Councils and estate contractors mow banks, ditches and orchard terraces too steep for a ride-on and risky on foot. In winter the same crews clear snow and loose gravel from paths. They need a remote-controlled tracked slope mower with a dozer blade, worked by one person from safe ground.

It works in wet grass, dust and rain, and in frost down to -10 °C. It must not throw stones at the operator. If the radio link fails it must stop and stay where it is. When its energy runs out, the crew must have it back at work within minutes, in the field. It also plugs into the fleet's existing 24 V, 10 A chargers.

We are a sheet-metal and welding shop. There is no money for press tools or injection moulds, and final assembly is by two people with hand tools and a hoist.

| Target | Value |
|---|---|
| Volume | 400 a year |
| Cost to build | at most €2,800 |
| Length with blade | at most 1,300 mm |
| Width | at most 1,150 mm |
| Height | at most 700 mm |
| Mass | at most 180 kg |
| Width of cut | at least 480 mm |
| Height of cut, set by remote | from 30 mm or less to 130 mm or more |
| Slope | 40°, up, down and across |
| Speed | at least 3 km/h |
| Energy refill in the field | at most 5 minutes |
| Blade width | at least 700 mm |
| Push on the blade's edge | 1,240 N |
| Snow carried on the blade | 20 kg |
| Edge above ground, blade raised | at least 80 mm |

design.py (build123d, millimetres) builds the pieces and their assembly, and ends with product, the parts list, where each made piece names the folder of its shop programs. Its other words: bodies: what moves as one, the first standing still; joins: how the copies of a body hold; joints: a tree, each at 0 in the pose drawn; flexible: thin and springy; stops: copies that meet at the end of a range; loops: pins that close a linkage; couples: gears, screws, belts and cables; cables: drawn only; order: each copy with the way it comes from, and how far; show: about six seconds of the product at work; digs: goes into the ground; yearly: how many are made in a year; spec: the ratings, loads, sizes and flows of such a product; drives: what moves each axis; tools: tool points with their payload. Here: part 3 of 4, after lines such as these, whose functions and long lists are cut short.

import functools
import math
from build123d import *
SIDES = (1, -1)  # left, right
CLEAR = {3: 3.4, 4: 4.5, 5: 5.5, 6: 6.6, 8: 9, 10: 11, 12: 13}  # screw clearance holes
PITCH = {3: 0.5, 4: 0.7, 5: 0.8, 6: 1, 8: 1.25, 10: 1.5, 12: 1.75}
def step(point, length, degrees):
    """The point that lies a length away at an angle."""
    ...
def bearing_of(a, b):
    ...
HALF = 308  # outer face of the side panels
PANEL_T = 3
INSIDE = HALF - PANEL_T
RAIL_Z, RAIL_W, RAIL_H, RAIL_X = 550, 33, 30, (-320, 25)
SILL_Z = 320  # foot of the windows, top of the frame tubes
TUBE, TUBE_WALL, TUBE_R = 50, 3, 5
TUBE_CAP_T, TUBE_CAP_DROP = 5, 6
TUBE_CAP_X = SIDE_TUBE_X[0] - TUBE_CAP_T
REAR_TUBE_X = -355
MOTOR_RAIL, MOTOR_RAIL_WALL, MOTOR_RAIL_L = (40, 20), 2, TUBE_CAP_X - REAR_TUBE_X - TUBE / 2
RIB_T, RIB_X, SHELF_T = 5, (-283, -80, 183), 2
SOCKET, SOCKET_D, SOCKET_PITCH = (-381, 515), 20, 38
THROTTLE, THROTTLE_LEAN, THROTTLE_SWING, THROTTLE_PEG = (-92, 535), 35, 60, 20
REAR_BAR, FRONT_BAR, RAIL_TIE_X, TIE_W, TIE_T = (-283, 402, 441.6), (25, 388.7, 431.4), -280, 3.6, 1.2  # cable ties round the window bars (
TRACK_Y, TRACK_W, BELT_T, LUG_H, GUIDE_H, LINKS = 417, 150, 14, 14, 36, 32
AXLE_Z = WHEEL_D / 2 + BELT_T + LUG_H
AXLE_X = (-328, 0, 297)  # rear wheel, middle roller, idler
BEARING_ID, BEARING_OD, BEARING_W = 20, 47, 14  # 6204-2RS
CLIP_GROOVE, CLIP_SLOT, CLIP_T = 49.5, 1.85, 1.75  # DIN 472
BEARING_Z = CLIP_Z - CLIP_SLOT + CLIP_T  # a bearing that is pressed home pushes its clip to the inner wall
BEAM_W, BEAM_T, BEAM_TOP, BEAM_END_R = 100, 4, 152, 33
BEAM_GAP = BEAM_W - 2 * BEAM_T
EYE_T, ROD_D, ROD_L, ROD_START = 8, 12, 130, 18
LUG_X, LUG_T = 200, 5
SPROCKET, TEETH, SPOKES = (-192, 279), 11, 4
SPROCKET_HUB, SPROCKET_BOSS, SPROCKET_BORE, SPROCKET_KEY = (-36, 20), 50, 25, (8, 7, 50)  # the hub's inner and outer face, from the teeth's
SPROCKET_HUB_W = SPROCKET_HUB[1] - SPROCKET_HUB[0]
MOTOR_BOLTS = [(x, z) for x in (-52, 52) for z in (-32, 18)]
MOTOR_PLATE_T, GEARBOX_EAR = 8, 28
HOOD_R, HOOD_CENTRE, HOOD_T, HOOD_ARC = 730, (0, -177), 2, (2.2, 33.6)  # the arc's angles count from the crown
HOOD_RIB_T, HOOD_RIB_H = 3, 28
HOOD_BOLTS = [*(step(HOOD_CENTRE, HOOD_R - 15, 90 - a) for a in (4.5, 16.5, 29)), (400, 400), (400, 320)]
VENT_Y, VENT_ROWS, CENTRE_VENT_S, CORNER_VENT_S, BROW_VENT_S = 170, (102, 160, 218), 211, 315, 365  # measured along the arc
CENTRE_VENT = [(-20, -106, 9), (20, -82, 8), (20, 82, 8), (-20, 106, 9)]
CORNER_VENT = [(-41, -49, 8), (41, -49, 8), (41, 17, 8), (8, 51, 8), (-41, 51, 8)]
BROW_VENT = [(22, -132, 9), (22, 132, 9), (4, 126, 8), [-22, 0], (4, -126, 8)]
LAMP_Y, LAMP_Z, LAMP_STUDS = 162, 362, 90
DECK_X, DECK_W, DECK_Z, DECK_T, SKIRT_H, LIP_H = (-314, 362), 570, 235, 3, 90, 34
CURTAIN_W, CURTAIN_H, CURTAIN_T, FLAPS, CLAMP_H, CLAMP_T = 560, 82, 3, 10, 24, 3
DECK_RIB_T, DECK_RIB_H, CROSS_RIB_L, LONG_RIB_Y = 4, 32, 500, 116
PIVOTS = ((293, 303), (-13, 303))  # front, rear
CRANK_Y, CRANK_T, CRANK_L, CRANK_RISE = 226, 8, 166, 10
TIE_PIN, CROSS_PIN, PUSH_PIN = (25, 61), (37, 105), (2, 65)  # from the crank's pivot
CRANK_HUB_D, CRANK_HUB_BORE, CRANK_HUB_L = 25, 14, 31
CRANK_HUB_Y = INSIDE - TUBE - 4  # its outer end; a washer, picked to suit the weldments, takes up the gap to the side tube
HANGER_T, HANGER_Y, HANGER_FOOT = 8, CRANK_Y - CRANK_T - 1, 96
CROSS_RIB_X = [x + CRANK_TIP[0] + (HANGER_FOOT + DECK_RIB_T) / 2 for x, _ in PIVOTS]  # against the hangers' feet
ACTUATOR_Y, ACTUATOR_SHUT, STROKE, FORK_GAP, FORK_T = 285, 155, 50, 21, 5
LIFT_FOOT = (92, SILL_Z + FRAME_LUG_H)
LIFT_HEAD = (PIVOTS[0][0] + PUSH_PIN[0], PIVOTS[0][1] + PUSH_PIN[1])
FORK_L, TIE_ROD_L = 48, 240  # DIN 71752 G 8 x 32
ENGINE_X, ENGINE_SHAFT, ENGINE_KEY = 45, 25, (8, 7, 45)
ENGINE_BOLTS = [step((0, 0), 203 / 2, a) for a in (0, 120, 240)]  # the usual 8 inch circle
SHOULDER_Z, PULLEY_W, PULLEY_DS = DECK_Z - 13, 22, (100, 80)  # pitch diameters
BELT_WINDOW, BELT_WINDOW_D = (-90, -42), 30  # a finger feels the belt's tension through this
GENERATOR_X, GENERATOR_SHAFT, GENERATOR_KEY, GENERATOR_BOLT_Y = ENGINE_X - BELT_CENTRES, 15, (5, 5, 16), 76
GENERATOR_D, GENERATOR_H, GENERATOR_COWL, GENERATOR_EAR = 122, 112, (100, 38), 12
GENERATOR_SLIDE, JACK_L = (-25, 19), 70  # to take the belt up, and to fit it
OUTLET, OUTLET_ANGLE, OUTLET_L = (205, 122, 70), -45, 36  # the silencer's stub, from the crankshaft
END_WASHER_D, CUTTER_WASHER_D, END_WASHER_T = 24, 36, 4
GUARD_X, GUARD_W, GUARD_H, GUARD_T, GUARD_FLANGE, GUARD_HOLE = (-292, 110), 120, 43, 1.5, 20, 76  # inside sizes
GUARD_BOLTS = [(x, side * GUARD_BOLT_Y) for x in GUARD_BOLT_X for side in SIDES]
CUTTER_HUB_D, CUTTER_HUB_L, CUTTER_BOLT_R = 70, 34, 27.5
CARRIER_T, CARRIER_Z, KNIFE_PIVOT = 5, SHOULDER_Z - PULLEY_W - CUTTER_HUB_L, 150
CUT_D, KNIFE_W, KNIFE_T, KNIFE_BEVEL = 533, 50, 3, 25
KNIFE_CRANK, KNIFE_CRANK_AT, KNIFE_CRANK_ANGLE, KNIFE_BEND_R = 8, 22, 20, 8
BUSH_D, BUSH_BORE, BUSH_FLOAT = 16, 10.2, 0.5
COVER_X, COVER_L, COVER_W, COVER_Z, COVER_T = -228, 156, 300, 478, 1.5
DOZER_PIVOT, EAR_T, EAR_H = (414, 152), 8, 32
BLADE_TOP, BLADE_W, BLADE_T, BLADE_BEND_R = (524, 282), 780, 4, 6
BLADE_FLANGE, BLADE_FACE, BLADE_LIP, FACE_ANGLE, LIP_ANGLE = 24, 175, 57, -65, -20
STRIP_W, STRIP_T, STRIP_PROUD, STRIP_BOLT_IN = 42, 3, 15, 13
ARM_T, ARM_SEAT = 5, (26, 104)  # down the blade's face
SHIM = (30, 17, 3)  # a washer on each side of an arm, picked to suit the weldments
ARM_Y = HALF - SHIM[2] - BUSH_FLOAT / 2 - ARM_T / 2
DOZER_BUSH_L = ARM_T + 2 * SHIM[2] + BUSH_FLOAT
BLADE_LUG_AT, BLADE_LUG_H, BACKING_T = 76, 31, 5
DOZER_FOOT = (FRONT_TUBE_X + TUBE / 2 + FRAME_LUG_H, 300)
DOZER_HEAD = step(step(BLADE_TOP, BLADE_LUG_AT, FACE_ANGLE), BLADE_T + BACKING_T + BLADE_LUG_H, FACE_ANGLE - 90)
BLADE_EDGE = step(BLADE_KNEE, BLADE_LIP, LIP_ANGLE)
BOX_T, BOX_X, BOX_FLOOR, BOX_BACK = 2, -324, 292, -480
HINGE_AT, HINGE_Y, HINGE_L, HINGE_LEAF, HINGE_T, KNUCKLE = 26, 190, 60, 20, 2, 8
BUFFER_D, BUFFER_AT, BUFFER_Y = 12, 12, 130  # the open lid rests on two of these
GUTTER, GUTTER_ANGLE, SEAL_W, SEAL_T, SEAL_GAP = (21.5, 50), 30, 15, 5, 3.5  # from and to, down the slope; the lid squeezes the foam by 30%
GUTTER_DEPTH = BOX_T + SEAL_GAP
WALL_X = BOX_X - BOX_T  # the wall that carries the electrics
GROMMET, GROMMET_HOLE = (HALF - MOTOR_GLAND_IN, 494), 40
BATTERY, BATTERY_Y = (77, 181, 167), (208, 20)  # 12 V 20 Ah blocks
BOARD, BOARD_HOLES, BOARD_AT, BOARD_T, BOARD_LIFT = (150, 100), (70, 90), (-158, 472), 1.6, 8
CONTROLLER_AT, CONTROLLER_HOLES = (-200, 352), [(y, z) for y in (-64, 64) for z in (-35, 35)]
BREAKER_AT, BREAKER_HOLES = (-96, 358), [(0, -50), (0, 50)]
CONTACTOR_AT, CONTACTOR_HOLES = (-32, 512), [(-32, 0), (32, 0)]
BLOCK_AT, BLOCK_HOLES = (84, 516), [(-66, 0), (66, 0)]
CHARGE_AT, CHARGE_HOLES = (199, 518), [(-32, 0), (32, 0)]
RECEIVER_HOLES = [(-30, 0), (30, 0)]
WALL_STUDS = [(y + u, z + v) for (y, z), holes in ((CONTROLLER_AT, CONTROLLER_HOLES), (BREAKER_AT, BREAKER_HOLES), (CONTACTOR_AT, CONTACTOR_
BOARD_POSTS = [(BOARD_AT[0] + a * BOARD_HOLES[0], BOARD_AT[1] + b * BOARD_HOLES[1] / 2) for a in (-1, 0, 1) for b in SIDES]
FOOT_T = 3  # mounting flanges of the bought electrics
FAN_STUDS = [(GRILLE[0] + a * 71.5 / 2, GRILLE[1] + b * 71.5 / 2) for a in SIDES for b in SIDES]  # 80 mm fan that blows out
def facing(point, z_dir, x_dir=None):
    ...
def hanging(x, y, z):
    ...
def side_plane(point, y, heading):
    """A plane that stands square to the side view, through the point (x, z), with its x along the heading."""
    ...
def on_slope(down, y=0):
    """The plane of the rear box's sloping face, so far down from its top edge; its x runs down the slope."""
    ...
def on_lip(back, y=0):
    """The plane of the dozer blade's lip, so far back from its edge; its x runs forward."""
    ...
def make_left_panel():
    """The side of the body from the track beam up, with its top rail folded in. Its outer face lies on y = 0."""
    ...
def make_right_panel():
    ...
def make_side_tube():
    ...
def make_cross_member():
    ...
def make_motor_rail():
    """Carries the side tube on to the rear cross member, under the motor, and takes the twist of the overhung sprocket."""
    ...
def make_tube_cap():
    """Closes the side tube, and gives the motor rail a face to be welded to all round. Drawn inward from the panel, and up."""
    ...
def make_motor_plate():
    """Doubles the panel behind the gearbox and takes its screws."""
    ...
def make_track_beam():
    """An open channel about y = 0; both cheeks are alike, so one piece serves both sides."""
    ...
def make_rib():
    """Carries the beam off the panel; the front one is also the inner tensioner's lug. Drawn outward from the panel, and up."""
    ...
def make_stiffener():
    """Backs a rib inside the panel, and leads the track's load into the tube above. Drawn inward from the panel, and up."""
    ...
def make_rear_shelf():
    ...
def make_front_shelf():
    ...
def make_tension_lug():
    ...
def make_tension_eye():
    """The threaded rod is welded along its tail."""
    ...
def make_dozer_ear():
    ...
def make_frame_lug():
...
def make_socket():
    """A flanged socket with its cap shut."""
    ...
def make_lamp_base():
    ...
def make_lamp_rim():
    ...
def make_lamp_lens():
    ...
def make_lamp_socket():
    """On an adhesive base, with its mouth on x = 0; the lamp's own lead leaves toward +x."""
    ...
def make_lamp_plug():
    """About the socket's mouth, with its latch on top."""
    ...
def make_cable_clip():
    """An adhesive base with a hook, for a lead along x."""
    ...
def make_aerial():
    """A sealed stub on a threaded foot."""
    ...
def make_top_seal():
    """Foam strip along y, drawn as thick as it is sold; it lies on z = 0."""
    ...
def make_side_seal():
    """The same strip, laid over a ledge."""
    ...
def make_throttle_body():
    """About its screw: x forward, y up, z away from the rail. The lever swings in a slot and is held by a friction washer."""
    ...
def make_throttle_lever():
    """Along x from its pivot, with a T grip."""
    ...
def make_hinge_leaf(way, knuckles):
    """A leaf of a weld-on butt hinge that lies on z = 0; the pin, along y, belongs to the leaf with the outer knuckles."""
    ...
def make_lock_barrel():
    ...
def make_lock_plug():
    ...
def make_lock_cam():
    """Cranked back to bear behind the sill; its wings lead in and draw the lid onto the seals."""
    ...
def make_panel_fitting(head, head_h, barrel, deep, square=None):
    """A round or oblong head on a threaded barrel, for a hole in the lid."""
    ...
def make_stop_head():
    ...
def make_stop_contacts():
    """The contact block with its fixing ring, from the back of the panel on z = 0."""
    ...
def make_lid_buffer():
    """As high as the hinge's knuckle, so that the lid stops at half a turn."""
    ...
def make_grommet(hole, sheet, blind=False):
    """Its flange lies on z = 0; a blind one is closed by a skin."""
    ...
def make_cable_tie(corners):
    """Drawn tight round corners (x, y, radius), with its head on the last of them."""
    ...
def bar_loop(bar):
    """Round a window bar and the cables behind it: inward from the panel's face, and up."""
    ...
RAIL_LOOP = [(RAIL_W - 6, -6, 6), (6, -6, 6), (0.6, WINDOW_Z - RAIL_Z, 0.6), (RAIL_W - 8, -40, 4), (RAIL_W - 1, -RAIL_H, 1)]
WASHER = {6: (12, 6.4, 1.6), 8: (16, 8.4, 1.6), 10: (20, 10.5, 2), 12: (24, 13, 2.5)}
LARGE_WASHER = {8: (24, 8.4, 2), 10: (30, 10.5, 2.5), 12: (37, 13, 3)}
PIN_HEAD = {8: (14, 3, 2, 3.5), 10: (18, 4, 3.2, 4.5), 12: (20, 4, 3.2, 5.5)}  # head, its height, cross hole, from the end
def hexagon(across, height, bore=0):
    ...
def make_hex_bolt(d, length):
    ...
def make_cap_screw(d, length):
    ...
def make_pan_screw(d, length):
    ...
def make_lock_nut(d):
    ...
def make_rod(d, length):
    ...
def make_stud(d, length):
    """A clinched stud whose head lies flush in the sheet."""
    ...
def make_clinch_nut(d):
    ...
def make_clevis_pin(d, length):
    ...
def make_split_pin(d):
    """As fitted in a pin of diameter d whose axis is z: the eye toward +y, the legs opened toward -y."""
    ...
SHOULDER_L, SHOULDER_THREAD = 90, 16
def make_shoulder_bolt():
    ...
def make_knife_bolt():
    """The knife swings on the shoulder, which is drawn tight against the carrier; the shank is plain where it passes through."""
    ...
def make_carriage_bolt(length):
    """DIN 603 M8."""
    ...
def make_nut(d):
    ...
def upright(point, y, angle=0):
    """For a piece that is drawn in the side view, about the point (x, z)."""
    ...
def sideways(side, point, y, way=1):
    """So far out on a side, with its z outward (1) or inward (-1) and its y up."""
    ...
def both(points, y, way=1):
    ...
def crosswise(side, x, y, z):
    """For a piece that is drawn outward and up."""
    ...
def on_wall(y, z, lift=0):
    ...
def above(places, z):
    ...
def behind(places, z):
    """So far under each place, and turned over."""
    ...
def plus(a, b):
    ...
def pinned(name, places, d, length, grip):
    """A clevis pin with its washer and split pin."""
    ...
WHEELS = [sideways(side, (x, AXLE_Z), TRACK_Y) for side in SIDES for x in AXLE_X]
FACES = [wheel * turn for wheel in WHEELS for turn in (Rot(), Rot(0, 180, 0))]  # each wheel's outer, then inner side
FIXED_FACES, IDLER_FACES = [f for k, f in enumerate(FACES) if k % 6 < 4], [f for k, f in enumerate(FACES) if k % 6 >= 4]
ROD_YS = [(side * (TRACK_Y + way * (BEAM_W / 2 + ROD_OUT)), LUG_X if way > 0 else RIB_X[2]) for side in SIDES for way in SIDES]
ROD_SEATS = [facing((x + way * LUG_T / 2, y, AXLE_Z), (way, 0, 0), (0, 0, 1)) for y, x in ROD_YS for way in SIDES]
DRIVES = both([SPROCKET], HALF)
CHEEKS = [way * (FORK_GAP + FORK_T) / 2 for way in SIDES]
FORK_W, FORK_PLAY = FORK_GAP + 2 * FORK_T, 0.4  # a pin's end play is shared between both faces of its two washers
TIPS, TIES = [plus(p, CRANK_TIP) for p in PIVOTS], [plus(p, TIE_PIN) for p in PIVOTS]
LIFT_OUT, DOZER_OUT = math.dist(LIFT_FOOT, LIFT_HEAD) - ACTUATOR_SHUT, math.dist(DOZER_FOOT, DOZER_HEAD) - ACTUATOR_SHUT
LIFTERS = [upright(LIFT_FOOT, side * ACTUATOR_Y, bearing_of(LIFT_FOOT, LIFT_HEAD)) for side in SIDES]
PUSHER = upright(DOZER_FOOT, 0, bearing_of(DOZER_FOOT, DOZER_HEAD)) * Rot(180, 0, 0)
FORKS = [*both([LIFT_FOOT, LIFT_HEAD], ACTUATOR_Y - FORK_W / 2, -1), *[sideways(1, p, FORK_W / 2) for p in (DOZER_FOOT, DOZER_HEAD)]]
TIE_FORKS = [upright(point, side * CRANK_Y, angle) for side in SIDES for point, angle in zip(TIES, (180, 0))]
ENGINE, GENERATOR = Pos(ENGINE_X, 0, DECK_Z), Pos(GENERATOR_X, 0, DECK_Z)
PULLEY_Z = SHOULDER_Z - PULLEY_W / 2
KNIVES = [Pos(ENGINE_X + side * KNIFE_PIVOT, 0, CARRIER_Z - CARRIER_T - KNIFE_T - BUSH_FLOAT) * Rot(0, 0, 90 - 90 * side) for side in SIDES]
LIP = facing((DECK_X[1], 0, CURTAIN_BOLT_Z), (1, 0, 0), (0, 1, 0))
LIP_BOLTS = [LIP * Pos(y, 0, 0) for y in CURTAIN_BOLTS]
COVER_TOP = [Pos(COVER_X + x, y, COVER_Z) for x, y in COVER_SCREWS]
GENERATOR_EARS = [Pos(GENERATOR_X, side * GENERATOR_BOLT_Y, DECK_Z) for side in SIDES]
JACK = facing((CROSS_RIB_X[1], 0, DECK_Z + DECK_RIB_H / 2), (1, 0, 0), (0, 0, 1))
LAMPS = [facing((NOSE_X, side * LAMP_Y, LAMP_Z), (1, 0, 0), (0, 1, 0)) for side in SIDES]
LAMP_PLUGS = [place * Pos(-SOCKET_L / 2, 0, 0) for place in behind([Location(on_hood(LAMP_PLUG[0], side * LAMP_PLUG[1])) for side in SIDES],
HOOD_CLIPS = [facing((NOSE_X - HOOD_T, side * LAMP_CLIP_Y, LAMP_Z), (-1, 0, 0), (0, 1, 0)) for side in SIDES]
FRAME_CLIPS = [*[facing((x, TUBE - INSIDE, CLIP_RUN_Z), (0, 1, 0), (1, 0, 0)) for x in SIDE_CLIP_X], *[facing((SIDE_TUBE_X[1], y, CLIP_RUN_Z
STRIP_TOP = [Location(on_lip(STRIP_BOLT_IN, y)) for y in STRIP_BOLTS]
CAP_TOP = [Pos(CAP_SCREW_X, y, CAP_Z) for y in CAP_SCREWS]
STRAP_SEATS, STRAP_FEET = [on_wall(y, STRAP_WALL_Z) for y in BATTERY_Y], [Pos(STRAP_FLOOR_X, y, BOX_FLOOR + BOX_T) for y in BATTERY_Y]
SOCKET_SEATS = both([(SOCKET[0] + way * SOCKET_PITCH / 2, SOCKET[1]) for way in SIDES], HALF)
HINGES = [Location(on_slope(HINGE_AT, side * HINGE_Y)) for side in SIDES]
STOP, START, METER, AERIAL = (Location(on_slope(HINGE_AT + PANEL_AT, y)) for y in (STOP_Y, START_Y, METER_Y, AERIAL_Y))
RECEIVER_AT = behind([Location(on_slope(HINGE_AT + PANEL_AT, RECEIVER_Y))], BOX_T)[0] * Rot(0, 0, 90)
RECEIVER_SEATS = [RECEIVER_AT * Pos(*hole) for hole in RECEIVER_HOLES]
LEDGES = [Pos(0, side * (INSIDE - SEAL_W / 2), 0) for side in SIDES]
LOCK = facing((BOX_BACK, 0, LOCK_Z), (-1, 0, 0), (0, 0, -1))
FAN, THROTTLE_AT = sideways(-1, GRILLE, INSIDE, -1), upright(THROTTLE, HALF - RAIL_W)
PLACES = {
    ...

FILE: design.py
    "Motor plate": [upright(SPROCKET, side * (INSIDE - MOTOR_PLATE_T / 2)) for side in SIDES],
    "Tube cap": [crosswise(-side, TUBE_CAP_X + TUBE_CAP_T / 2, -INSIDE, 0) for side in SIDES],
    "Motor rail": [Pos(REAR_TUBE_X + TUBE / 2, side * (INSIDE - MOTOR_PLATE_T - MOTOR_RAIL[0] / 2), SILL_Z - TUBE + MOTOR_RAIL[1] / 2) for side in SIDES],
    "Stiffener": [crosswise(-side, x, -INSIDE, 0) for side in SIDES for x in RIB_X],
    "Rib": [crosswise(side, x, HALF, 0) for side in SIDES for x in RIB_X],
    "Track beam": [Pos(0, side * TRACK_Y, 0) for side in SIDES],
    **{name: [Location(((RIB_X[bay] + RIB_X[bay + 1]) / 2, side * HALF, BEAM_TOP), (0, 0, 90 - 90 * side)) for side in SIDES] for bay, name in enumerate(("Rear shelf", "Front shelf"))},
    "Tension lug": [crosswise(side, LUG_X, TRACK_Y + BEAM_W / 2, AXLE_Z) for side in SIDES],
    "Dozer ear": [upright(DOZER_PIVOT, side * (HALF + EAR_T / 2)) for side in SIDES],
    "Frame lug": [*[upright(LIFT_FOOT, side * ACTUATOR_Y + y) for side in SIDES for y in CHEEKS], *[facing((DOZER_FOOT[0], y, DOZER_FOOT[1]), (0, 1, 0), (0, 0, 1)) for y in CHEEKS]],

    "End wheel": [wheel for k, wheel in enumerate(WHEELS) if k % 3 != 1],
    "Middle roller": WHEELS[1::3],
    "Circlip": above(FACES, BEARING_Z - CLIP_T),
    "Bearing outer ring": above(FACES, BEARING_Z),
    "Bearing inner ring": above(FACES, BEARING_Z),
    "Side spacer": behind(FACES, -BEAM_GAP / 2),
    "Axle": WHEELS,
    "Axle washer": above(FIXED_FACES, BEAM_W / 2),
    "Axle bolt": above(FIXED_FACES, BEAM_W / 2 + LARGE_WASHER[10][2]),
    "Slide bush": above(IDLER_FACES, BEAM_GAP / 2),
    "Idler washer": above(IDLER_FACES, BEAM_W / 2 + EYE_T),
    "Idler bolt": above(IDLER_FACES, BEAM_W / 2 + EYE_T + LARGE_WASHER[10][2]),
    "Tension eye": [upright((AXLE_X[2], AXLE_Z), side * (TRACK_Y + way * (BEAM_W + EYE_T) / 2)) for side in SIDES for way in SIDES],
    "Tension rod": [facing((AXLE_X[2] - ROD_START, y, AXLE_Z), (1, 0, 0)) for y, _ in ROD_YS],
    "Tension washer": ROD_SEATS,
    "Tension nut": above(ROD_SEATS, WASHER[12][2]),
    "Track": [Pos(0, side * TRACK_Y, 0) for side in SIDES],
    **dict.fromkeys(("Gearbox", "Drive motor", "Drive motor cap", "Drive shaft"), DRIVES),
    "Gearbox screw": [drive * Pos(x, y, GEARBOX_EAR) for drive in DRIVES for x, y in MOTOR_BOLTS],
    "Sprocket key": [drive * Pos(key_floor(SPROCKET_BORE, SPROCKET_KEY), 0, SPROCKET_SEAT + SPROCKET_HUB_W / 2 - 0.5) for drive in DRIVES],
    "Sprocket": both([SPROCKET], TRACK_Y),
    "Sprocket washer": both([SPROCKET], TRACK_Y + SPROCKET_HUB[1]),
    "Sprocket nut": both([SPROCKET], TRACK_Y + SPROCKET_HUB[1] + LARGE_WASHER[12][2]),

    "Front crank": [upright(PIVOTS[0], side * CRANK_Y) for side in SIDES],
    "Rear crank": [upright(PIVOTS[1], side * CRANK_Y) for side in SIDES],
    "Crank hub": both(PIVOTS, CRANK_HUB_Y, -1),
    "Crank bush": [sideways(side, p, y, way) for side in SIDES for p in PIVOTS for y, way in ((CRANK_HUB_Y, 1), (CRANK_HUB_Y - CRANK_HUB_L, -1))],
    "Crank washer": both(PIVOTS, INSIDE - TUBE, -1),
    "Cross tube": [upright(plus(PIVOTS[0], CROSS_PIN), 0)],
    "Lift lever": [upright(PIVOTS[0], side * ACTUATOR_Y + y) for side in SIDES for y in CHEEKS],
    **pinned("Pivot pin", both(PIVOTS[:1], HALF), 12, 100, SHOULDER_L),
    "Pivot bolt": both(PIVOTS[1:], HALF),
    "Pivot bolt washer": both(PIVOTS[1:], HALF - SHOULDER_L, -1),
    "Pivot bolt nut": both(PIVOTS[1:], HALF - SHOULDER_L - WASHER[10][2], -1),
    **pinned("Hanger pin", both(TIPS, CRANK_Y + CRANK_T / 2), 10, 26, CRANK_T + 1 + HANGER_T),
    "Tie fork": TIE_FORKS,
    "Tie rod": [facing(((TIES[0][0] + TIES[1][0] + TIE_ROD_L) / 2, side * CRANK_Y, TIES[0][1]), (1, 0, 0)) for side in SIDES],
    "Tie rod nut": [fork * Location((FORK_L, 0, 0), (0, 90, 0)) for fork in TIE_FORKS],
    **pinned("Tie pin", both(TIES, CRANK_Y + 8), 8, 24, 16),
    **dict.fromkeys(("Lift actuator", "Lift actuator wiper"), LIFTERS),
    "Lift actuator rod": [lifter * Pos(LIFT_OUT, 0, 0) for lifter in LIFTERS],
    **dict.fromkeys(("Dozer actuator", "Dozer actuator wiper"), [PUSHER]),
    "Dozer actuator rod": [PUSHER * Pos(DOZER_OUT, 0, 0)],
    "Actuator pin head washer": above(FORKS, FORK_PLAY),
    **pinned("Actuator pin", above(FORKS, WASHER[8][2] + 2 * FORK_PLAY), 8, 40, FORK_W + WASHER[8][2] + 3 * FORK_PLAY),

    "Deck": [Pos(0, 0, DECK_Z)],
    "Deck hanger": [upright(tip, side * HANGER_Y) for side in SIDES for tip in TIPS],
    "Cross rib": [crosswise(1, x, 0, DECK_Z) for x in CROSS_RIB_X],
    "Long rib": [upright((sum(CROSS_RIB_X) / 2, DECK_Z), side * LONG_RIB_Y) for side in SIDES],
    "Curtain": above([LIP], CURTAIN_T / 2),
    "Clamp strip": above([LIP], CURTAIN_T + CLAMP_T / 2),
    "Curtain bolt": above(LIP_BOLTS, CURTAIN_T + CLAMP_T),
    "Curtain nut": behind(LIP_BOLTS, DECK_T),
    **dict.fromkeys(("Engine block", "Engine cowl", "Fuel tank", "Air filter", "Silencer", "Crankshaft"), [ENGINE]),
    "Engine bolt": [hanging(ENGINE_X + x, y, DECK_Z - DECK_T) for x, y in ENGINE_BOLTS],
    "Tail pipe": [ENGINE * Pos(*OUTLET)],
    "Crankshaft key": [ENGINE * Pos(key_floor(ENGINE_SHAFT, ENGINE_KEY), 0, ENGINE_KEY_Z)],
    "Engine pulley": [Pos(ENGINE_X, 0, PULLEY_Z)],
    "Cutter hub": [Pos(ENGINE_X, 0, CARRIER_Z)],
    "Knife carrier": [Pos(ENGINE_X, 0, CARRIER_Z - CARRIER_T / 2)],
    "Carrier bolt": [hanging(ENGINE_X, side * CUTTER_BOLT_R, CARRIER_Z - CARRIER_T) for side in SIDES],
    "Cutter washer": [hanging(ENGINE_X, 0, CARRIER_Z - CARRIER_T)],
    "Cutter bolt": [hanging(ENGINE_X, 0, CARRIER_Z - CARRIER_T - END_WASHER_T)],
    "Knife": above(KNIVES, BUSH_FLOAT / 2 - KNIFE_CRANK),
    "Knife bolt": behind(KNIVES, 0),
    "Knife nut": above(KNIVES, KNIFE_T + BUSH_FLOAT + CARRIER_T),
    **dict.fromkeys(("Generator", "Generator shaft"), [GENERATOR]),
    "Generator bolt": behind(GENERATOR_EARS, DECK_T),
    "Generator washer": above(GENERATOR_EARS, GENERATOR_EAR),
    "Generator nut": above(GENERATOR_EARS, GENERATOR_EAR + LARGE_WASHER[8][2]),
    "Jack weld nut": behind([JACK], DECK_RIB_T / 2),
    "Jack lock nut": above([JACK], DECK_RIB_T / 2),
    "Jack screw": above([JACK], GENERATOR_X + GENERATOR_D / 2 + JACK_L - CROSS_RIB_X[1]),
    "Belt window plug": [Pos(*BELT_WINDOW, DECK_Z)],
    "Generator key": [GENERATOR * Pos(key_floor(GENERATOR_SHAFT, GENERATOR_KEY), 0, GENERATOR_KEY_Z)],
    "Generator pulley": [Pos(GENERATOR_X, 0, PULLEY_Z)],
    "Pulley washer": [hanging(GENERATOR_X, 0, SHOULDER_Z - PULLEY_W)],
    "Pulley bolt": [hanging(GENERATOR_X, 0, SHOULDER_Z - PULLEY_W - END_WASHER_T)],
    "V-belt": [Pos(ENGINE_X, 0, PULLEY_Z)],
    "Belt guard": [Pos(0, 0, DECK_Z - DECK_T)],
    "Guard nut": [Pos(x, y, DECK_Z) for x, y in GUARD_BOLTS],
    "Guard bolt": [hanging(x, y, DECK_Z - DECK_T - GUARD_T) for x, y in GUARD_BOLTS],
    "Cover wall": [Location((COVER_X, -COVER_W / 2, DECK_Z), (0, 0, 180))],
    "Short cover wall": [Pos(COVER_X, COVER_W / 2, DECK_Z)],
    "Cover nut": behind(COVER_TOP, 2 * COVER_T),
    "Cover lid": [Pos(COVER_X, 0, COVER_Z)],
    "Cover screw": COVER_TOP,

    "Hood": [Pos()],
    "Hood rib": [upright((0, 0), side * (INSIDE - HOOD_RIB_T / 2)) for side in SIDES],
    "Hood nut": both(HOOD_BOLTS, INSIDE - HOOD_RIB_T, -1),
    "Hood washer": both(HOOD_BOLTS, HALF),
    "Hood bolt": both(HOOD_BOLTS, HALF + WASHER[8][2]),
    "Side mesh": [mesh_place(s, side * (VENT_Y - 1), SIDE_MESH) for side in SIDES for s in VENT_ROWS],
    "Centre mesh": [mesh_place(CENTRE_VENT_S, 0, CENTRE_VENT)],
    "Corner mesh": [mesh_place(CORNER_VENT_S, side * VENT_Y, CORNER_VENT, side < 0) for side in SIDES],
    "Brow mesh": [mesh_place(BROW_VENT_S, 0, BROW_VENT)],
    **dict.fromkeys(("Lamp base", "Lamp rim", "Lamp lens"), LAMPS),
    "Lamp nut": behind([lamp * Pos(way * LAMP_STUDS / 2, 0) for lamp in LAMPS for way in SIDES], HOOD_T),
    **dict.fromkeys(("Lamp socket", "Lamp plug"), LAMP_PLUGS),
    "Cable clip": HOOD_CLIPS + FRAME_CLIPS,

    "Dozer blade": [Pos()],
    "Dozer arm": [upright(DOZER_PIVOT, side * ARM_Y) for side in SIDES],
    "Blade backing": above([Location(side_plane(step(BLADE_TOP, sum(ARM_SEAT) / 2, FACE_ANGLE), 0, FACE_ANGLE))], -BLADE_T - BACKING_T / 2),
    "Blade lug": [upright(DOZER_HEAD, y, FACE_ANGLE + 180) for y in CHEEKS],
    "Wear strip": above([Location(on_lip(STRIP_BOLT_IN))], -BLADE_T - STRIP_T / 2),
    "Strip washer": STRIP_TOP,
    "Strip bolt": above(STRIP_TOP, WASHER[8][2]),
    "Strip nut": behind(STRIP_TOP, BLADE_T + STRIP_T),
    "Dozer bush": both([DOZER_PIVOT], HALF, -1),
    "Dozer shim": [sideways(side, DOZER_PIVOT, y, -1) for side in SIDES for y in (HALF, HALF - DOZER_BUSH_L + SHIM[2])],
    "Dozer bolt washer": both([DOZER_PIVOT], HALF + EAR_T),
    "Dozer bolt": both([DOZER_PIVOT], HALF + EAR_T + WASHER[10][2]),
    "Dozer nut washer": both([DOZER_PIVOT], HALF - DOZER_BUSH_L, -1),
    "Dozer nut": both([DOZER_PIVOT], HALF - DOZER_BUSH_L - LARGE_WASHER[10][2], -1),

    **dict.fromkeys(("Box tub", "Box cap", "Box lid"), [Pos()]),
    **dict.fromkeys(("Lid ledge", "Side seal"), LEDGES),
    "Top seal": above([Location(on_slope(GUTTER[1] - SEAL_W / 2))], -GUTTER_DEPTH),
    "Cap nut": behind(CAP_TOP, 2 * BOX_T),
    "Cap washer": CAP_TOP,
    "Cap bolt": above(CAP_TOP, WASHER[6][2]),
    **dict.fromkeys(("Hinge fixed leaf", "Hinge moving leaf"), HINGES),
    **dict.fromkeys(("Lock barrel", "Lock plug", "Lock cam"), [LOCK]),
    "Lid buffer": behind([Location(on_slope(BUFFER_AT, side * BUFFER_Y)) for side in SIDES], 0),
    "Lock nut": behind([LOCK], BOX_T),
    **dict.fromkeys(("Stop collar", "Stop head"), [STOP]),
    "Stop contacts": behind([STOP], BOX_T),
    "Start button": [START],
    "Start button nut": behind([START], BOX_T),
    "Meter": [METER],
    "Meter nut": behind([METER], BOX_T),
    "Aerial": [AERIAL],
    "Aerial nut": behind([AERIAL], BOX_T),
    "Receiver": [RECEIVER_AT],
    "Receiver stud": above(RECEIVER_SEATS, -BOX_T),
    "Receiver nut": above(RECEIVER_SEATS, FOOT_T),
    "Grommet": [facing((BOX_X, side * GROMMET[0], GROMMET[1]), (1, 0, 0)) for side in SIDES],
    "Battery": [Pos(WALL_X, y, BOX_FLOOR + BOX_T) for y in BATTERY_Y],
    "Battery strap": [Pos(WALL_X, y, BOX_FLOOR + BOX_T) for y in BATTERY_Y],
    "Strap stud": above(STRAP_SEATS, -BOX_T),
    "Strap nut": above(STRAP_SEATS, BOX_T),
    "Floor nut": behind(STRAP_FEET, BOX_T),
    "Strap bolt": above(STRAP_FEET, BOX_T),
    "Wall stud": [on_wall(y, z, -BOX_T) for y, z in WALL_STUDS],
    "Wall nut": [on_wall(y, z, FOOT_T) for y, z in WALL_STUDS],
    "Motor controller": [on_wall(*CONTROLLER_AT)],
    "Breaker": [on_wall(*BREAKER_AT)],
    "Contactor": [on_wall(*CONTACTOR_AT)],
    "Terminal block": [on_wall(*BLOCK_AT)],
    "Charge block": [on_wall(*CHARGE_AT)],
    "Board post": [on_wall(y, z, -BOX_T) for y, z in BOARD_POSTS],
    "Control board": [on_wall(*BOARD_AT, BOARD_LIFT)],
    "Board screw": [on_wall(y, z, BOARD_LIFT + BOARD_T) for y, z in BOARD_POSTS],
    **dict.fromkeys(("Fan frame", "Fan rotor"), [FAN]),
    "Fan stud": [sideways(-1, p, HALF, -1) for p in FAN_STUDS],
    "Fan nut": [sideways(-1, p, INSIDE - 25, -1) for p in FAN_STUDS],
    "Socket": both([SOCKET], HALF),
    "Socket screw": above(SOCKET_SEATS, FOOT_T),
    "Socket nut": behind(SOCKET_SEATS, PANEL_T),
    "Throttle body": [THROTTLE_AT],
    "Throttle lever": [THROTTLE_AT * Rot(0, 0, 90 - THROTTLE_LEAN)],
    "Throttle screw": behind([THROTTLE_AT], PANEL_T),
    "Rear tie": [crosswise(-side, REAR_BAR[0], -HALF, 0) for side in SIDES],
    "Front tie": [crosswise(-side, FRONT_BAR[0], -HALF, 0) for side in SIDES],
    "Rail tie": [facing((RAIL_TIE_X, HALF, RAIL_Z), (-1, 0, 0), (0, -1, 0))],
}


def copies(name, piece):
    return [place * piece for place in PLACES[name]]


if __name__ == "__main__":
    assembly = Compound(children=[
        *copies("Left panel", make_left_panel()),  # Left panel
        *copies("Right panel", make_right_panel()),  # Right panel
        *copies("Side tube", make_side_tube()),  # Side tube
        *copies("Tube cap", make_tube_cap()),  # Tube cap
        *copies("Cross member", make_cross_member()),  # Cross member
        *copies("Motor rail", make_motor_rail()),  # Motor rail
        *copies("Motor plate", make_motor_plate()),  # Motor plate
        *copies("Rib", make_rib()),  # Rib
        *copies("Stiffener", make_stiffener()),  # Stiffener
        *copies("Track beam", make_track_beam()),  # Track beam
        *copies("Rear shelf", make_rear_shelf()),  # Rear shelf
        *copies("Front shelf", make_front_shelf()),  # Front shelf
        *copies("Tension lug", make_tension_lug()),  # Tension lug
        *copies("Dozer ear", make_dozer_ear()),  # Dozer ear
        *copies("Frame lug", make_frame_lug()),  # Frame lug
        *copies("Hood", make_hood()),  # Hood
        *copies("Hood rib", make_hood_rib()),  # Hood rib
        *copies("Side mesh", make_side_mesh()),  # Side mesh
        *copies("Centre mesh", make_centre_mesh()),  # Centre mesh
        *copies("Corner mesh", make_corner_mesh()),  # Corner mesh
        *copies("Brow mesh", make_brow_mesh()),  # Brow mesh
        *copies("Dozer blade", make_dozer_blade()),  # Dozer blade
        *copies("Blade backing", make_blade_backing()),  # Blade backing
        *copies("Dozer arm", make_dozer_arm()),  # Dozer arm
        *copies("Blade lug", make_blade_lug()),  # Blade lug
        *copies("Box tub", make_box_tub()),  # Box tub
        *copies("Box cap", make_box_cap()),  # Box cap
        *copies("Box lid", make_box_lid()),  # Box lid
        *copies("Lid ledge", make_lid_ledge()),  # Lid ledge
        *copies("Tension eye", make_tension_eye()),  # Tension eye
        *copies("Front crank", make_front_crank()),  # Front crank
        *copies("Rear crank", make_rear_crank()),  # Rear crank
        *copies("Crank hub", make_crank_hub()),  # Crank hub
        *copies("Cross tube", make_cross_tube()),  # Cross tube
        *copies("Lift lever", make_lift_lever()),  # Lift lever
        *copies("Deck", make_deck()),  # Deck
        *copies("Deck hanger", make_deck_hanger()),  # Deck hanger
        *copies("Cross rib", make_cross_rib()),  # Cross rib
        *copies("Long rib", make_long_rib()),  # Long rib
        *copies("Tail pipe", make_tail_pipe()),  # Tail pipe
        *copies("Clamp strip", make_clamp_strip()),  # Clamp strip
        *copies("Cover wall", make_cover_wall()),  # Cover wall
        *copies("Short cover wall", make_short_cover_wall()),  # Short cover wall
        *copies("Cover lid", make_cover_lid()),  # Cover lid
        *copies("Belt guard", make_belt_guard()),  # Belt guard
        *copies("Knife carrier", make_knife_carrier()),  # Knife carrier
        *copies("End wheel", make_end_wheel()),  # End wheel
        *copies("Middle roller", make_middle_roller()),  # Middle roller
        *copies("Sprocket", make_sprocket()),  # Sprocket
        *copies("Axle", make_axle()),  # Axle
        *copies("Cutter hub", make_cutter_hub()),  # Cutter hub
        *copies("Side spacer", make_side_spacer()),  # Side spacer
        *copies("Slide bush", make_slide_bush()),  # Slide bush
        *copies("Dozer bush", make_dozer_bush()),  # Dozer bush
        *copies("Pulley washer", make_pulley_washer()),  # Pulley washer
        *copies("Cutter washer", make_cutter_washer()),  # Cutter washer
        *copies("Battery strap", make_battery_strap()),  # Battery strap
        *copies("Engine pulley", make_engine_pulley()),  # Engine pulley
        *copies("Generator pulley", make_generator_pulley()),  # Generator pulley
        *copies("Wear strip", make_wear_strip()),  # Wear strip
        *copies("Knife", make_knife()),  # Knife
        *copies("Curtain", make_curtain()),  # Curtain

        *copies("Control board", make_control_board()),  # Control board
        *copies("Track", make_track()),  # Track
        *copies("Gearbox", make_gearbox()),  # Gearbox
        *copies("Drive motor", make_drive_motor()),  # Drive motor
        *copies("Drive motor cap", make_drive_motor_cap()),  # Drive motor cap
        *copies("Drive shaft", make_drive_shaft()),  # Drive shaft
        *copies("Lift actuator", make_actuator_body(LIFT_GLAND)),  # Lift actuator
        *copies("Lift actuator wiper", make_actuator_wiper()),  # Lift actuator wiper
        *copies("Lift actuator rod", make_actuator_rod()),  # Lift actuator rod
        *copies("Dozer actuator", make_actuator_body(DOZER_GLAND)),  # Dozer actuator
        *copies("Dozer actuator wiper", make_actuator_wiper()),  # Dozer actuator wiper
        *copies("Dozer actuator rod", make_actuator_rod()),  # Dozer actuator rod
        *copies("Engine block", make_engine_block()),  # Engine block
        *copies("Engine cowl", make_engine_cowl()),  # Engine cowl
        *copies("Fuel tank", make_fuel_tank()),  # Fuel tank
        *copies("Air filter", make_air_filter()),  # Air filter
        *copies("Silencer", make_silencer()),  # Silencer
        *copies("Crankshaft", make_crankshaft()),  # Crankshaft
        *copies("Generator", make_generator()),  # Generator
        *copies("Generator shaft", make_generator_shaft()),  # Generator shaft
        *copies("V-belt", make_v_belt()),  # V-belt
        *copies("Bearing outer ring", ring(BEARING_OD, 29.2, BEARING_W)),  # Bearing outer ring
        *copies("Bearing inner ring", ring(28.6, BEARING_ID, BEARING_W)),  # Bearing inner ring
        *copies("Circlip", make_circlip()),  # Circlip
        *copies("Crank bush", make_flanged_bush()),  # Crank bush
        *copies("Tie fork", make_tie_fork()),  # Tie fork
        *copies("Lamp base", make_lamp_base()),  # Lamp base
        *copies("Lamp rim", make_lamp_rim()),  # Lamp rim
        *copies("Lamp lens", make_lamp_lens()),  # Lamp lens
        *copies("Lamp socket", make_lamp_socket()),  # Lamp socket
        *copies("Lamp plug", make_lamp_plug()),  # Lamp plug
        *copies("Throttle body", make_throttle_body()),  # Throttle body
        *copies("Throttle lever", make_throttle_lever()),  # Throttle lever
        *copies("Battery", make_battery()),  # Battery
        *copies("Motor controller", flanged_unit(CONTROLLER, CONTROLLER_HOLES, CLEAR[4], 9, CONTROLLER_POSTS)),  # Motor controller
        *copies("Breaker", flanged_unit(BREAKER, BREAKER_HOLES, CLEAR[4], 0, BREAKER_POSTS)),  # Breaker
        *copies("Contactor", flanged_unit(CONTACTOR, CONTACTOR_HOLES, CLEAR[4], 0, CONTACTOR_POSTS)),  # Contactor
        *copies("Terminal block", flanged_unit(BLOCK, BLOCK_HOLES, CLEAR[4], 0, BLOCK_POSTS)),  # Terminal block
        *copies("Charge block", flanged_unit(CHARGE_BLOCK, CHARGE_HOLES, CLEAR[4], 0, CHARGE_POSTS)),  # Charge block
        *copies("Receiver", flanged_unit(RECEIVER, RECEIVER_HOLES, CLEAR[4], 0, RECEIVER_POSTS)),  # Receiver
        *copies("Aerial", make_aerial()),  # Aerial
        *copies("Aerial nut", hexagon(14, 3, 10)),  # Aerial nut
        *copies("Fan frame", make_fan_frame()),  # Fan frame
        *copies("Fan rotor", make_fan_rotor()),  # Fan rotor
        *copies("Socket", make_socket()),  # Socket
        *copies("Stop collar", make_panel_fitting(29.5, 11, 22, 13)),  # Stop collar
        *copies("Stop head", make_stop_head()),  # Stop head
        *copies("Stop contacts", make_stop_contacts()),  # Stop contacts
        *copies("Start button", make_panel_fitting(22, 2.3, 19, 30)),  # Start button
        *copies("Start button nut", hexagon(22, 3, 19)),  # Start button nut
        *copies("Meter", make_panel_fitting(0, 5, 28, 26, (32, 52))),  # Meter
        *copies("Meter nut", hexagon(33, 6, 28)),  # Meter nut
        *copies("Hinge fixed leaf", make_hinge_leaf(-1, (-1, 1))),  # Hinge fixed leaf
        *copies("Hinge moving leaf", make_hinge_leaf(1, (0,))),  # Hinge moving leaf
        *copies("Lock barrel", make_lock_barrel()),  # Lock barrel
        *copies("Lock plug", make_lock_plug()),  # Lock plug
        *copies("Lock cam", make_lock_cam()),  # Lock cam
        *copies("Lock nut", hexagon(22, 3, 19)),  # Lock nut
        *copies("Grommet", make_grommet(GROMMET_HOLE, BOX_T)),  # Grommet
        *copies("Belt window plug", make_grommet(BELT_WINDOW_D, DECK_T, blind=True)),  # Belt window plug
        *copies("Top seal", make_top_seal()),  # Top seal
        *copies("Side seal", make_side_seal()),  # Side seal
        *copies("Axle washer", ring(*LARGE_WASHER[10])),  # Axle washer
        *copies("Axle bolt", make_hex_bolt(10, 25)),  # Axle bolt
        *copies("Idler washer", ring(*LARGE_WASHER[10])),  # Idler washer
        *copies("Idler bolt", make_hex_bolt(10, 35)),  # Idler bolt
        *copies("Tension rod", make_rod(ROD_D, ROD_L)),  # Tension rod
        *copies("Tension washer", ring(*WASHER[12])),  # Tension washer
        *copies("Tension nut", make_nut(12)),  # Tension nut
        *copies("Gearbox screw", make_cap_screw(8, 40)),  # Gearbox screw
        *copies("Sprocket key", make_key(SPROCKET_KEY)),  # Sprocket key
        *copies("Sprocket washer", ring(*LARGE_WASHER[12])),  # Sprocket washer
        *copies("Sprocket nut", make_lock_nut(12)),  # Sprocket nut
        *copies("Crank washer", ring(*WASHER[12])),  # Crank washer
        *copies("Pivot pin", make_clevis_pin(12, 100)),  # Pivot pin
        *copies("Pivot pin washer", ring(*WASHER[12])),  # Pivot pin washer
        *copies("Pivot pin split pin", make_split_pin(12)),  # Pivot pin split pin
        *copies("Pivot bolt", make_shoulder_bolt()),  # Pivot bolt
        *copies("Pivot bolt washer", ring(*WASHER[10])),  # Pivot bolt washer
        *copies("Pivot bolt nut", make_lock_nut(10)),  # Pivot bolt nut
        *copies("Hanger pin", make_clevis_pin(10, 26)),  # Hanger pin
        *copies("Hanger pin washer", ring(*WASHER[10])),  # Hanger pin washer
        *copies("Hanger pin split pin", make_split_pin(10)),  # Hanger pin split pin
        *copies("Tie rod", make_rod(8, TIE_ROD_L)),  # Tie rod
        *copies("Tie rod nut", make_nut(8)),  # Tie rod nut
        *copies("Tie pin", make_clevis_pin(8, 24)),  # Tie pin
        *copies("Tie pin washer", ring(*WASHER[8])),  # Tie pin washer
        *copies("Tie pin split pin", make_split_pin(8)),  # Tie pin split pin
        *copies("Actuator pin", make_clevis_pin(8, 40)),  # Actuator pin
        *copies("Actuator pin head washer", ring(*WASHER[8])),  # Actuator pin head washer
        *copies("Actuator pin washer", ring(*WASHER[8])),  # Actuator pin washer
        *copies("Actuator pin split pin", make_split_pin(8)),  # Actuator pin split pin
        *copies("Curtain bolt", make_hex_bolt(6, 20)),  # Curtain bolt
        *copies("Curtain nut", make_lock_nut(6)),  # Curtain nut
        *copies("Engine bolt", make_hex_bolt(8, 25)),  # Engine bolt
        *copies("Crankshaft key", make_key(ENGINE_KEY)),  # Crankshaft key
        *copies("Carrier bolt", make_hex_bolt(8, 20)),  # Carrier bolt
        *copies("Cutter bolt", make_hex_bolt(10, 30)),  # Cutter bolt
        *copies("Knife bolt", make_knife_bolt()),  # Knife bolt
        *copies("Knife nut", make_lock_nut(10)),  # Knife nut
        *copies("Generator washer", ring(*LARGE_WASHER[8])),  # Generator washer
        *copies("Generator bolt", make_carriage_bolt(30)),  # Generator bolt
        *copies("Generator nut", make_lock_nut(8)),  # Generator nut
        *copies("Jack weld nut", hexagon(14, 6.5, 8)),  # Jack weld nut
        *copies("Jack lock nut", make_nut(8)),  # Jack lock nut
        *copies("Jack screw", make_hex_bolt(8, JACK_L)),  # Jack screw
        *copies("Generator key", make_key(GENERATOR_KEY)),  # Generator key
        *copies("Pulley bolt", make_hex_bolt(6, 20)),  # Pulley bolt
        *copies("Guard nut", make_clinch_nut(6)),  # Guard nut
        *copies("Guard bolt", make_hex_bolt(6, 12)),  # Guard bolt
        *copies("Lid buffer", make_lid_buffer()),  # Lid buffer
        *copies("Cover nut", make_clinch_nut(5)),  # Cover nut
        *copies("Cover screw", make_pan_screw(5, 10)),  # Cover screw
        *copies("Hood nut", hexagon(14, 6.5, 8)),  # Hood nut
        *copies("Hood washer", ring(*WASHER[8])),  # Hood washer
        *copies("Hood bolt", make_hex_bolt(8, 16)),  # Hood bolt
        *copies("Lamp nut", make_lock_nut(5)),  # Lamp nut
        *copies("Strip washer", ring(*WASHER[8])),  # Strip washer
        *copies("Strip bolt", make_hex_bolt(8, 20)),  # Strip bolt
        *copies("Strip nut", make_lock_nut(8)),  # Strip nut
        *copies("Dozer bolt washer", ring(*WASHER[10])),  # Dozer bolt washer
        *copies("Dozer bolt", make_hex_bolt(10, 40)),  # Dozer bolt
        *copies("Dozer shim", ring(*SHIM)),  # Dozer shim
        *copies("Dozer nut washer", ring(*LARGE_WASHER[10])),  # Dozer nut washer
        *copies("Dozer nut", make_lock_nut(10)),  # Dozer nut
        *copies("Cap nut", make_clinch_nut(6)),  # Cap nut
        *copies("Cap washer", ring(*WASHER[6])),  # Cap washer
        *copies("Cap bolt", make_hex_bolt(6, 12)),  # Cap bolt
        *copies("Strap stud", make_stud(5, 12)),  # Strap stud
        *copies("Strap nut", make_lock_nut(5)),  # Strap nut
        *copies("Floor nut", make_clinch_nut(6)),  # Floor nut
        *copies("Strap bolt", make_hex_bolt(6, 12)),  # Strap bolt
        *copies("Wall stud", make_stud(4, 12)),  # Wall stud
        *copies("Wall nut", make_lock_nut(4)),  # Wall nut
        *copies("Receiver stud", make_stud(4, 12)),  # Receiver stud
        *copies("Receiver nut", make_lock_nut(4)),  # Receiver nut
        *copies("Board post", ring(4.2, 3, BOARD_LIFT + BOX_T)),  # Board post
        *copies("Board screw", make_pan_screw(3, 6)),  # Board screw
        *copies("Fan stud", make_stud(4, 35)),  # Fan stud
        *copies("Fan nut", make_lock_nut(4)),  # Fan nut
        *copies("Socket screw", make_pan_screw(3, 10)),  # Socket screw
        *copies("Socket nut", make_nut(3)),  # Socket nut
        *copies("Throttle screw", make_cap_screw(6, 12)),  # Throttle screw
        *copies("Rear tie", make_cable_tie(bar_loop(REAR_BAR))),  # Rear tie
        *copies("Front tie", make_cable_tie(bar_loop(FRONT_BAR))),  # Front tie
        *copies("Rail tie", make_cable_tie(RAIL_LOOP)),  # Rail tie
        *copies("Cable clip", make_cable_clip()),  # Cable clip
    ])


# ---------------------------------------------------------------- the product

STEEL, BLUE, BLACK, ZINC = "mild steel S235", "#1f6fc0 paint", "black paint", "zinc steel"
GEARMOTOR = "brushless gear motor 24 V 750 W, 3000 rpm, offset gears 38:1, Hall sensors, spring brake"
LIFT_ACTUATOR = "electric linear actuator 24 V, 1000 N, 12 mm/s, stroke 50, self-locking screw, end switches"
DOZER_ACTUATOR = "electric linear actuator 24 V, 3000 N, 6000 N static, 5 mm/s, stroke 50, self-locking screw, end switches"
PETROL_ENGINE = "vertical-shaft petrol engine, single-cylinder motor of 224 cc, 4.5 kW at 3000 rpm, 24 V electric start and fuel cut-off valve, 1.2 l tank"
WHEEL_BEARING = "deep-groove ball bearing 6204-2RS, 20 x 47 x 14"
ALTERNATOR = "fan-cooled generator 28 V 70 A at 3750 rpm, with built-in rectifier and regulator"
LAMP, FAN_UNIT = "LED lamp 24 V 6 W, 138 x 72", "fan 80 x 80 x 25 with brushless motor, 24 V 2.4 W"
THROTTLE_UNIT, BUTT_HINGE, CAM_LOCK = "throttle lever with friction washer", "weld-on butt hinge 60 x 40 x 2", "cam lock 19 x 9, cranked cam 36 with lead-in wings"
STOP_BUTTON = "mushroom stop switch 22 mm, latching, NC contact 10 A"
START_BUTTON, VOLTMETER = "sealed push switch 19 mm, momentary, 5 A", "panel voltmeter 6 to 30 V"
STUB_AERIAL, LAMP_CONNECTOR = "sealed stub aerial 2.4 GHz on an M10 foot, with coaxial lead", "sealed two-pole plug and socket, keyed and latching, with adhesive base"
FOAM_STRIP = f"self-adhesive closed-cell EPDM foam strip {SEAL_W} x {SEAL_T}"
UP, DOWN, AHEAD, BACK, LEFT, RIGHT = [0, 0, 1], [0, 0, -1], [1, 0, 0], [-1, 0, 0], [0, 1, 0], [0, -1, 0]
HANDS = ((0, 1, "left"), (1, -1, "right"))


def made(name, material, finish):
    return {"folder": name.lower().replace(" ", "_"), "material": material, "finish": finish}


def unit(name, material, finish, grams, *threads):
    return {"bought": name, "material": material, "finish": finish, "grams": grams, **({"threads": list(threads)} if threads else {})}


def thread(male, d, start, end, at=(0, 0), pitch=None):
    return {"male": male, "d": d, "pitch": pitch or PITCH[d], "from": [*at, start], "to": [*at, end]}


def large_washer(d, finish=ZINC):
    outside, bore, thick = LARGE_WASHER[d]
    return unit(f"large washer ISO7093 M{d} x {outside}", "steel", finish, round(0.0062 * (outside**2 - bore**2) * thick, 1))


def clevis_pin(d, length):
    return unit(f"clevis pin ISO2341 B {d} x {length}, {PIN_HEAD[d][2]} mm cross hole, zinc-plated", "free-cutting steel", ZINC, round(0.0062 * d * d * (length + 9)))


def split_pin(d):
    return {**unit(f"split pin ISO1234 {PIN_HEAD[d][2]} x {({8: 16, 10: 20, 12: 25})[d]}, legs opened", "mild steel", ZINC, 0.2 if d == 8 else 0.7), "flexible": True}


def weld_nut(finish):
    return unit("hexagon weld nut DIN 929 M8", "mild steel", finish, 6, thread(False, 8, 0, 6.5))


def cable_tie(length, grams):
    return {**unit(f"black cable tie {TIE_W} x {length}", "pa6", "black plastic", grams), "flexible": True}


def parallel_key(key):
    return unit("parallel key DIN 6885 A {} x {} x {}".format(*key), "steel C45", "steel", round(0.0075 * math.prod(key)))


def named(*names, part=0, of=1):
    """The copies of these pieces, or one of so many equal shares of each."""
    return [f"{name}-{k + 1}" for name in names for k in range(len(PLACES[name])) if k * of // len(PLACES[name]) == part]


def with_washer(name):
    return name, name + " washer", name + " split pin"


def place_of(copy):
    name, _, number = copy.rpartition("-")
    return PLACES[name][int(number) - 1]


def axis_of(place, way=1):
    return [round(way * v, 4) + 0 for v in Plane(place).z_dir]


def put(copies, way=None, travel=0, **more):
    return [{"put": [copies] if isinstance(copies, str) else copies, **({"from": way, "travel": travel} if way else {}), **more}]


def each(copies, way, travel):
    return [s for copy in copies for s in put(copy, way, travel)]


def fit(copies, travel, way=1):
    """Steps that bring each copy in along its own axis; those that come the same way share a step."""
    ways = {}
    for copy in copies:
        ways.setdefault(tuple(axis_of(place_of(copy), way)), []).append(copy)
    return [s for direction, some in ways.items() for s in put(some, list(direction), travel)]


def group(name, steps, way=None, travel=0, **more):
    return [{"group": name, "steps": steps}, *put("@" + name, way, travel, **more)]


def pin_in(name, travel, **share):
    pins, washers, splits = (named(n, **share) for n in with_washer(name))
    return fit(pins, travel) + fit(washers, 14) + put(splits, in_place="opened")


def fork_pin_in(k, travel=45):
    return fit(named(ACTUATOR_PINS[0], part=k, of=6), 6) + pin_in("Actuator pin", travel, part=k, of=6)


def wheel_of(k):
    return f"Middle roller-{k // 3 + 1}" if k % 3 == 1 else f"End wheel-{2 * (k // 3) + k % 3 // 2 + 1}"


def wheel_steps(k):
    clips, outer, inner, spacers = (named(name, part=k, of=6) for name in ("Circlip", "Bearing outer ring", "Bearing inner ring", "Side spacer"))
    ways = [axis_of(place_of(clip)) for clip in clips]
    return group(f"wheel {k + 1}", put(wheel_of(k)) + fit(clips, 20) + put([outer[0], inner[0]], ways[0], 20)
                 + put([outer[1], inner[1]], ways[1], 20) + put(f"Axle-{k + 1}", ways[0], 75) + fit(spacers, 30, -1), DOWN, 130)


def joined(how, a, b):
    """Each copy of a with its share of b."""
    return [[copy, b[k * len(b) // len(a)], how] for k, copy in enumerate(a)]


def hinge(name, on, point, y=0, axis=LEFT, **more):
    return {"name": name, "type": "hinge", "on": on, "moves": name, "at": [point[0], y, point[1]], "axis": axis, **more}


def spindle(name, on, x, **more):
    return {"name": name, "type": "hinge", "on": on, "moves": name, "at": [x, 0, CARRIER_Z], "axis": UP, **more}


def stroke(name, on, foot, head, y, out):
    dx, dz = step((0, 0), 1, bearing_of(foot, head))
    return {"name": name, "type": "slide", "on": on, "moves": name, "at": [head[0], y, head[1]], "axis": [dx, 0, dz], "range": [-out, STROKE - out]}


def pin_at(a, b, point, y):
    return {"between": [a, b], "at": [point[0], y, point[1]], "axis": LEFT}


def swing(pivot, foot, head, length):
    """Degrees by which a lever's angle to its actuator's foot opens when the actuator takes that length."""
    a, b = math.dist(pivot, foot), math.dist(pivot, head)
    now, then = (math.degrees(math.acos((a * a + b * b - c * c) / (2 * a * b))) for c in (math.dist(foot, head), length))
    return round(then - now, 2)


LIFT_RANGE = [swing(PIVOTS[0], LIFT_FOOT, LIFT_HEAD, ACTUATOR_SHUT + out) for out in (0.1, STROKE - 0.1)]  # 130 mm of cutting height
DOZER_RANGE = [swing(DOZER_PIVOT, DOZER_FOOT, DOZER_HEAD, ACTUATOR_SHUT + out) for out in (0.1, STROKE - 0.1)]
LID_OPEN, KEY_TURN = 180, 90
STRIP_EDGE = step(step(BLADE_EDGE, STRIP_PROUD, LIP_ANGLE), BLADE_T + STRIP_T / 2, LIP_ANGLE - 90)
DOZER_ON_GROUND = 23
PUSH_WAY = step((0, 0), 1, 180 + DOZER_ON_GROUND)
WHEEL_NAMES = [f"{hand} {wheel}" for _, _, hand in HANDS for wheel in ("rear wheel", "roller", "idler")]
PANELS = ["Left panel-1", "Right panel-1"]
HUBS, BUSHES, TIE_PINS = named("Crank hub"), named("Crank bush"), with_washer("Tie pin")
ACTUATOR_PINS = ("Actuator pin head washer", *with_washer("Actuator pin"))
MESHES = named("Side mesh", "Centre mesh", "Corner mesh", "Brow mesh")
ENGINE_PARTS = named("Engine block", "Engine cowl", "Fuel tank", "Air filter", "Silencer", "Crankshaft")
ELECTRICS = named("Motor controller", "Breaker", "Contactor", "Terminal block", "Charge block")
OUT_OF_LID, DOWN_SLOPE = axis_of(STOP), axis_of(STOP * Rot(0, 90, 0))
COVER_WALLS, SHELVES = named("Cover wall", "Short cover wall"), ("Rear shelf", "Front shelf")
HINGE_PIN = (HINGES[0] * Pos(0, 0, KNUCKLE / 2)).position

BODIES = {
    "frame": PANELS,
    **{f"{hand} sprocket": named("Drive shaft", "Sprocket key", "Sprocket", "Sprocket washer", "Sprocket nut", part=k, of=2) for k, _, hand in HANDS},
    **{name: [wheel_of(k), *named("Circlip", "Bearing outer ring", part=k, of=6)] for k, name in enumerate(WHEEL_NAMES)},
    "deck lift": [*named("Front crank", "Cross tube", "Lift lever"), *[c for k in (0, 2) for c in named("Crank hub", "Crank bush", part=k, of=4)],
                  *[c for k in (1, 3) for c in named(*ACTUATOR_PINS, part=k, of=6)]],
    **{f"{hand} rear crank": [f"Rear crank-{k + 1}", *named("Crank hub", "Crank bush", part=2 * k + 1, of=4)] for k, _, hand in HANDS},
    **{f"{hand} tie rod": named("Tie rod", "Tie fork", "Tie rod nut", *TIE_PINS, part=k, of=2) for k, _, hand in HANDS},
    **{f"{hand} lift actuator": named("Lift actuator", "Lift actuator wiper", part=k, of=2) for k, _, hand in HANDS},
    **{f"{hand} lift stroke": [f"Lift actuator rod-{k + 1}"] for k, _, hand in HANDS},
    "deck": [*ENGINE_PARTS[:-1], *COVER_WALLS, *named("Deck", "Deck hanger", "Cross rib", "Long rib", *with_washer("Hanger pin"), "Curtain", "Clamp strip", "Curtain bolt", "Curtain nut", "Engine bolt",
                                                      "Tail pipe", "Generator", "Generator bolt", "Generator washer", "Generator nut", "Jack weld nut", "Jack lock nut", "Jack screw",
                                                      "V-belt", "Belt window plug", "Belt guard", "Guard nut", "Guard bolt", "Cover nut", "Cover lid", "Cover screw")],
    "cutter": named("Crankshaft", "Crankshaft key", "Engine pulley", "Cutter hub", "Knife carrier", "Carrier bolt", "Cutter washer", "Cutter bolt", "Knife bolt", "Knife nut"),
    "first knife": ["Knife-1"],
    "second knife": ["Knife-2"],
    "generator": named("Generator shaft", "Generator key", "Generator pulley", "Pulley washer", "Pulley bolt"),
    "dozer": [*named("Dozer blade", "Blade backing", "Dozer arm", "Blade lug", "Wear strip", "Strip washer", "Strip bolt", "Strip nut"), *named(*ACTUATOR_PINS, part=5, of=6)],
    "dozer actuator": named("Dozer actuator", "Dozer actuator wiper"),
    "dozer stroke": ["Dozer actuator rod-1"],
    "lid": named("Box lid", "Hinge moving leaf", "Lock barrel", "Lock nut", "Stop collar", "Stop head", "Stop contacts", "Start button", "Start button nut", "Meter", "Meter nut",
                 "Aerial", "Aerial nut", "Receiver", "Receiver stud", "Receiver nut"),
    "lock": named("Lock plug", "Lock cam"),
    "throttle": ["Throttle lever-1"],
    "fan": ["Fan rotor-1"],
}

# Every bolt in a tapped hole or a clinched or welded nut is set with medium thread-locking adhesive; only its thread is listed
JOINS = [
    *joined("weld", named("Side tube"), PANELS), *joined("weld", named("Side tube"), ["Cross member-1"]), *joined("weld", named("Motor plate"), PANELS),
    *[[copy, panel, "weld"] for copy in named("Cross member", "Box tub") for panel in PANELS],
    *joined("weld", named("Tube cap"), named("Side tube")), *joined("weld", named("Tube cap"), PANELS), *joined("weld", named("Lid ledge"), PANELS),
    *[join for to in (named("Motor plate"), named("Tube cap"), ["Cross member-2"]) for join in joined("weld", named("Motor rail"), to)],
    *[join for name in SHELVES for to in (PANELS, named("Track beam")) for join in joined("weld", named(name), to)],
    *joined("weld", named("Stiffener"), PANELS), *joined("weld", named("Stiffener"), [f"{tube}-{k + 1}" for k, _, _ in HANDS for tube in ("Motor rail", "Side tube", "Side tube")]),
    *joined("weld", named("Rib"), PANELS), *joined("weld", named("Rib"), named("Track beam")), *joined("weld", named("Tension lug"), named("Track beam")),
    *joined("weld", named("Dozer ear"), PANELS), *joined("weld", named("Frame lug"), [*named("Side tube"), "Cross member-1"]), *joined("press", named("Fan stud"), PANELS[1:]),
    *joined("press", named("Cap nut", "Floor nut", "Strap stud", "Wall stud", "Board post"), ["Box tub-1"]), *joined("snap", named("Grommet"), ["Box tub-1"]),
    *joined("tie", named("Rear tie"), PANELS), *joined("tie", named("Front tie"), PANELS), *joined("tie", named("Rail tie"), PANELS[:1]),
    *joined("weld", named("Tension rod"), named("Tension eye")),
    *joined("press", named("Bearing outer ring"), [wheel_of(k) for k in range(6)]), *joined("snap", named("Circlip"), [wheel_of(k) for k in range(6)]),
    *joined("weld", HUBS[0::2], named("Front crank")), *joined("weld", HUBS[1::2], named("Rear crank")), *joined("press", BUSHES, HUBS),
    *joined("weld", named("Front crank", "Lift lever"), ["Cross tube-1"]),
    *joined("weld", [*named("Deck hanger", "Cross rib", "Long rib"), *COVER_WALLS], ["Deck-1"]), *joined("weld", named("Deck hanger"), 2 * named("Cross rib")),
    *[[long, cross, "weld"] for long in named("Long rib") for cross in named("Cross rib")], ["Jack weld nut-1", "Cross rib-2", "weld"],
    *joined("press", named("Cover nut"), COVER_WALLS), *joined("press", named("Guard nut"), ["Deck-1"]), ["Belt window plug-1", "Deck-1", "snap"],
    ["Tail pipe-1", "Silencer-1", "weld"],
    *joined("weld", [*named("Hood rib"), *MESHES], ["Hood-1"]), *joined("weld", named("Hood nut"), named("Hood rib")),  # the meshes are tacked
    *joined("weld", named("Dozer arm", "Blade backing"), ["Dozer blade-1"]), *joined("weld", named("Blade lug"), ["Blade backing-1"]),
    *joined("weld", named("Hinge fixed leaf"), ["Box cap-1"]), *joined("weld", named("Hinge moving leaf"), ["Box lid-1"]),
    *joined("press", named("Receiver stud"), ["Box lid-1"]),
    *joined("glue", named("Lid buffer", "Top seal"), ["Box cap-1"]), *joined("glue", named("Side seal"), named("Lid ledge")),  # self-adhesive, as are the sockets and clips
    *joined("glue", named("Lamp socket"), ["Hood-1"]), *joined("glue", named("Cable clip"), ["Hood-1", "Side tube-2", "Cross member-1"]),
]
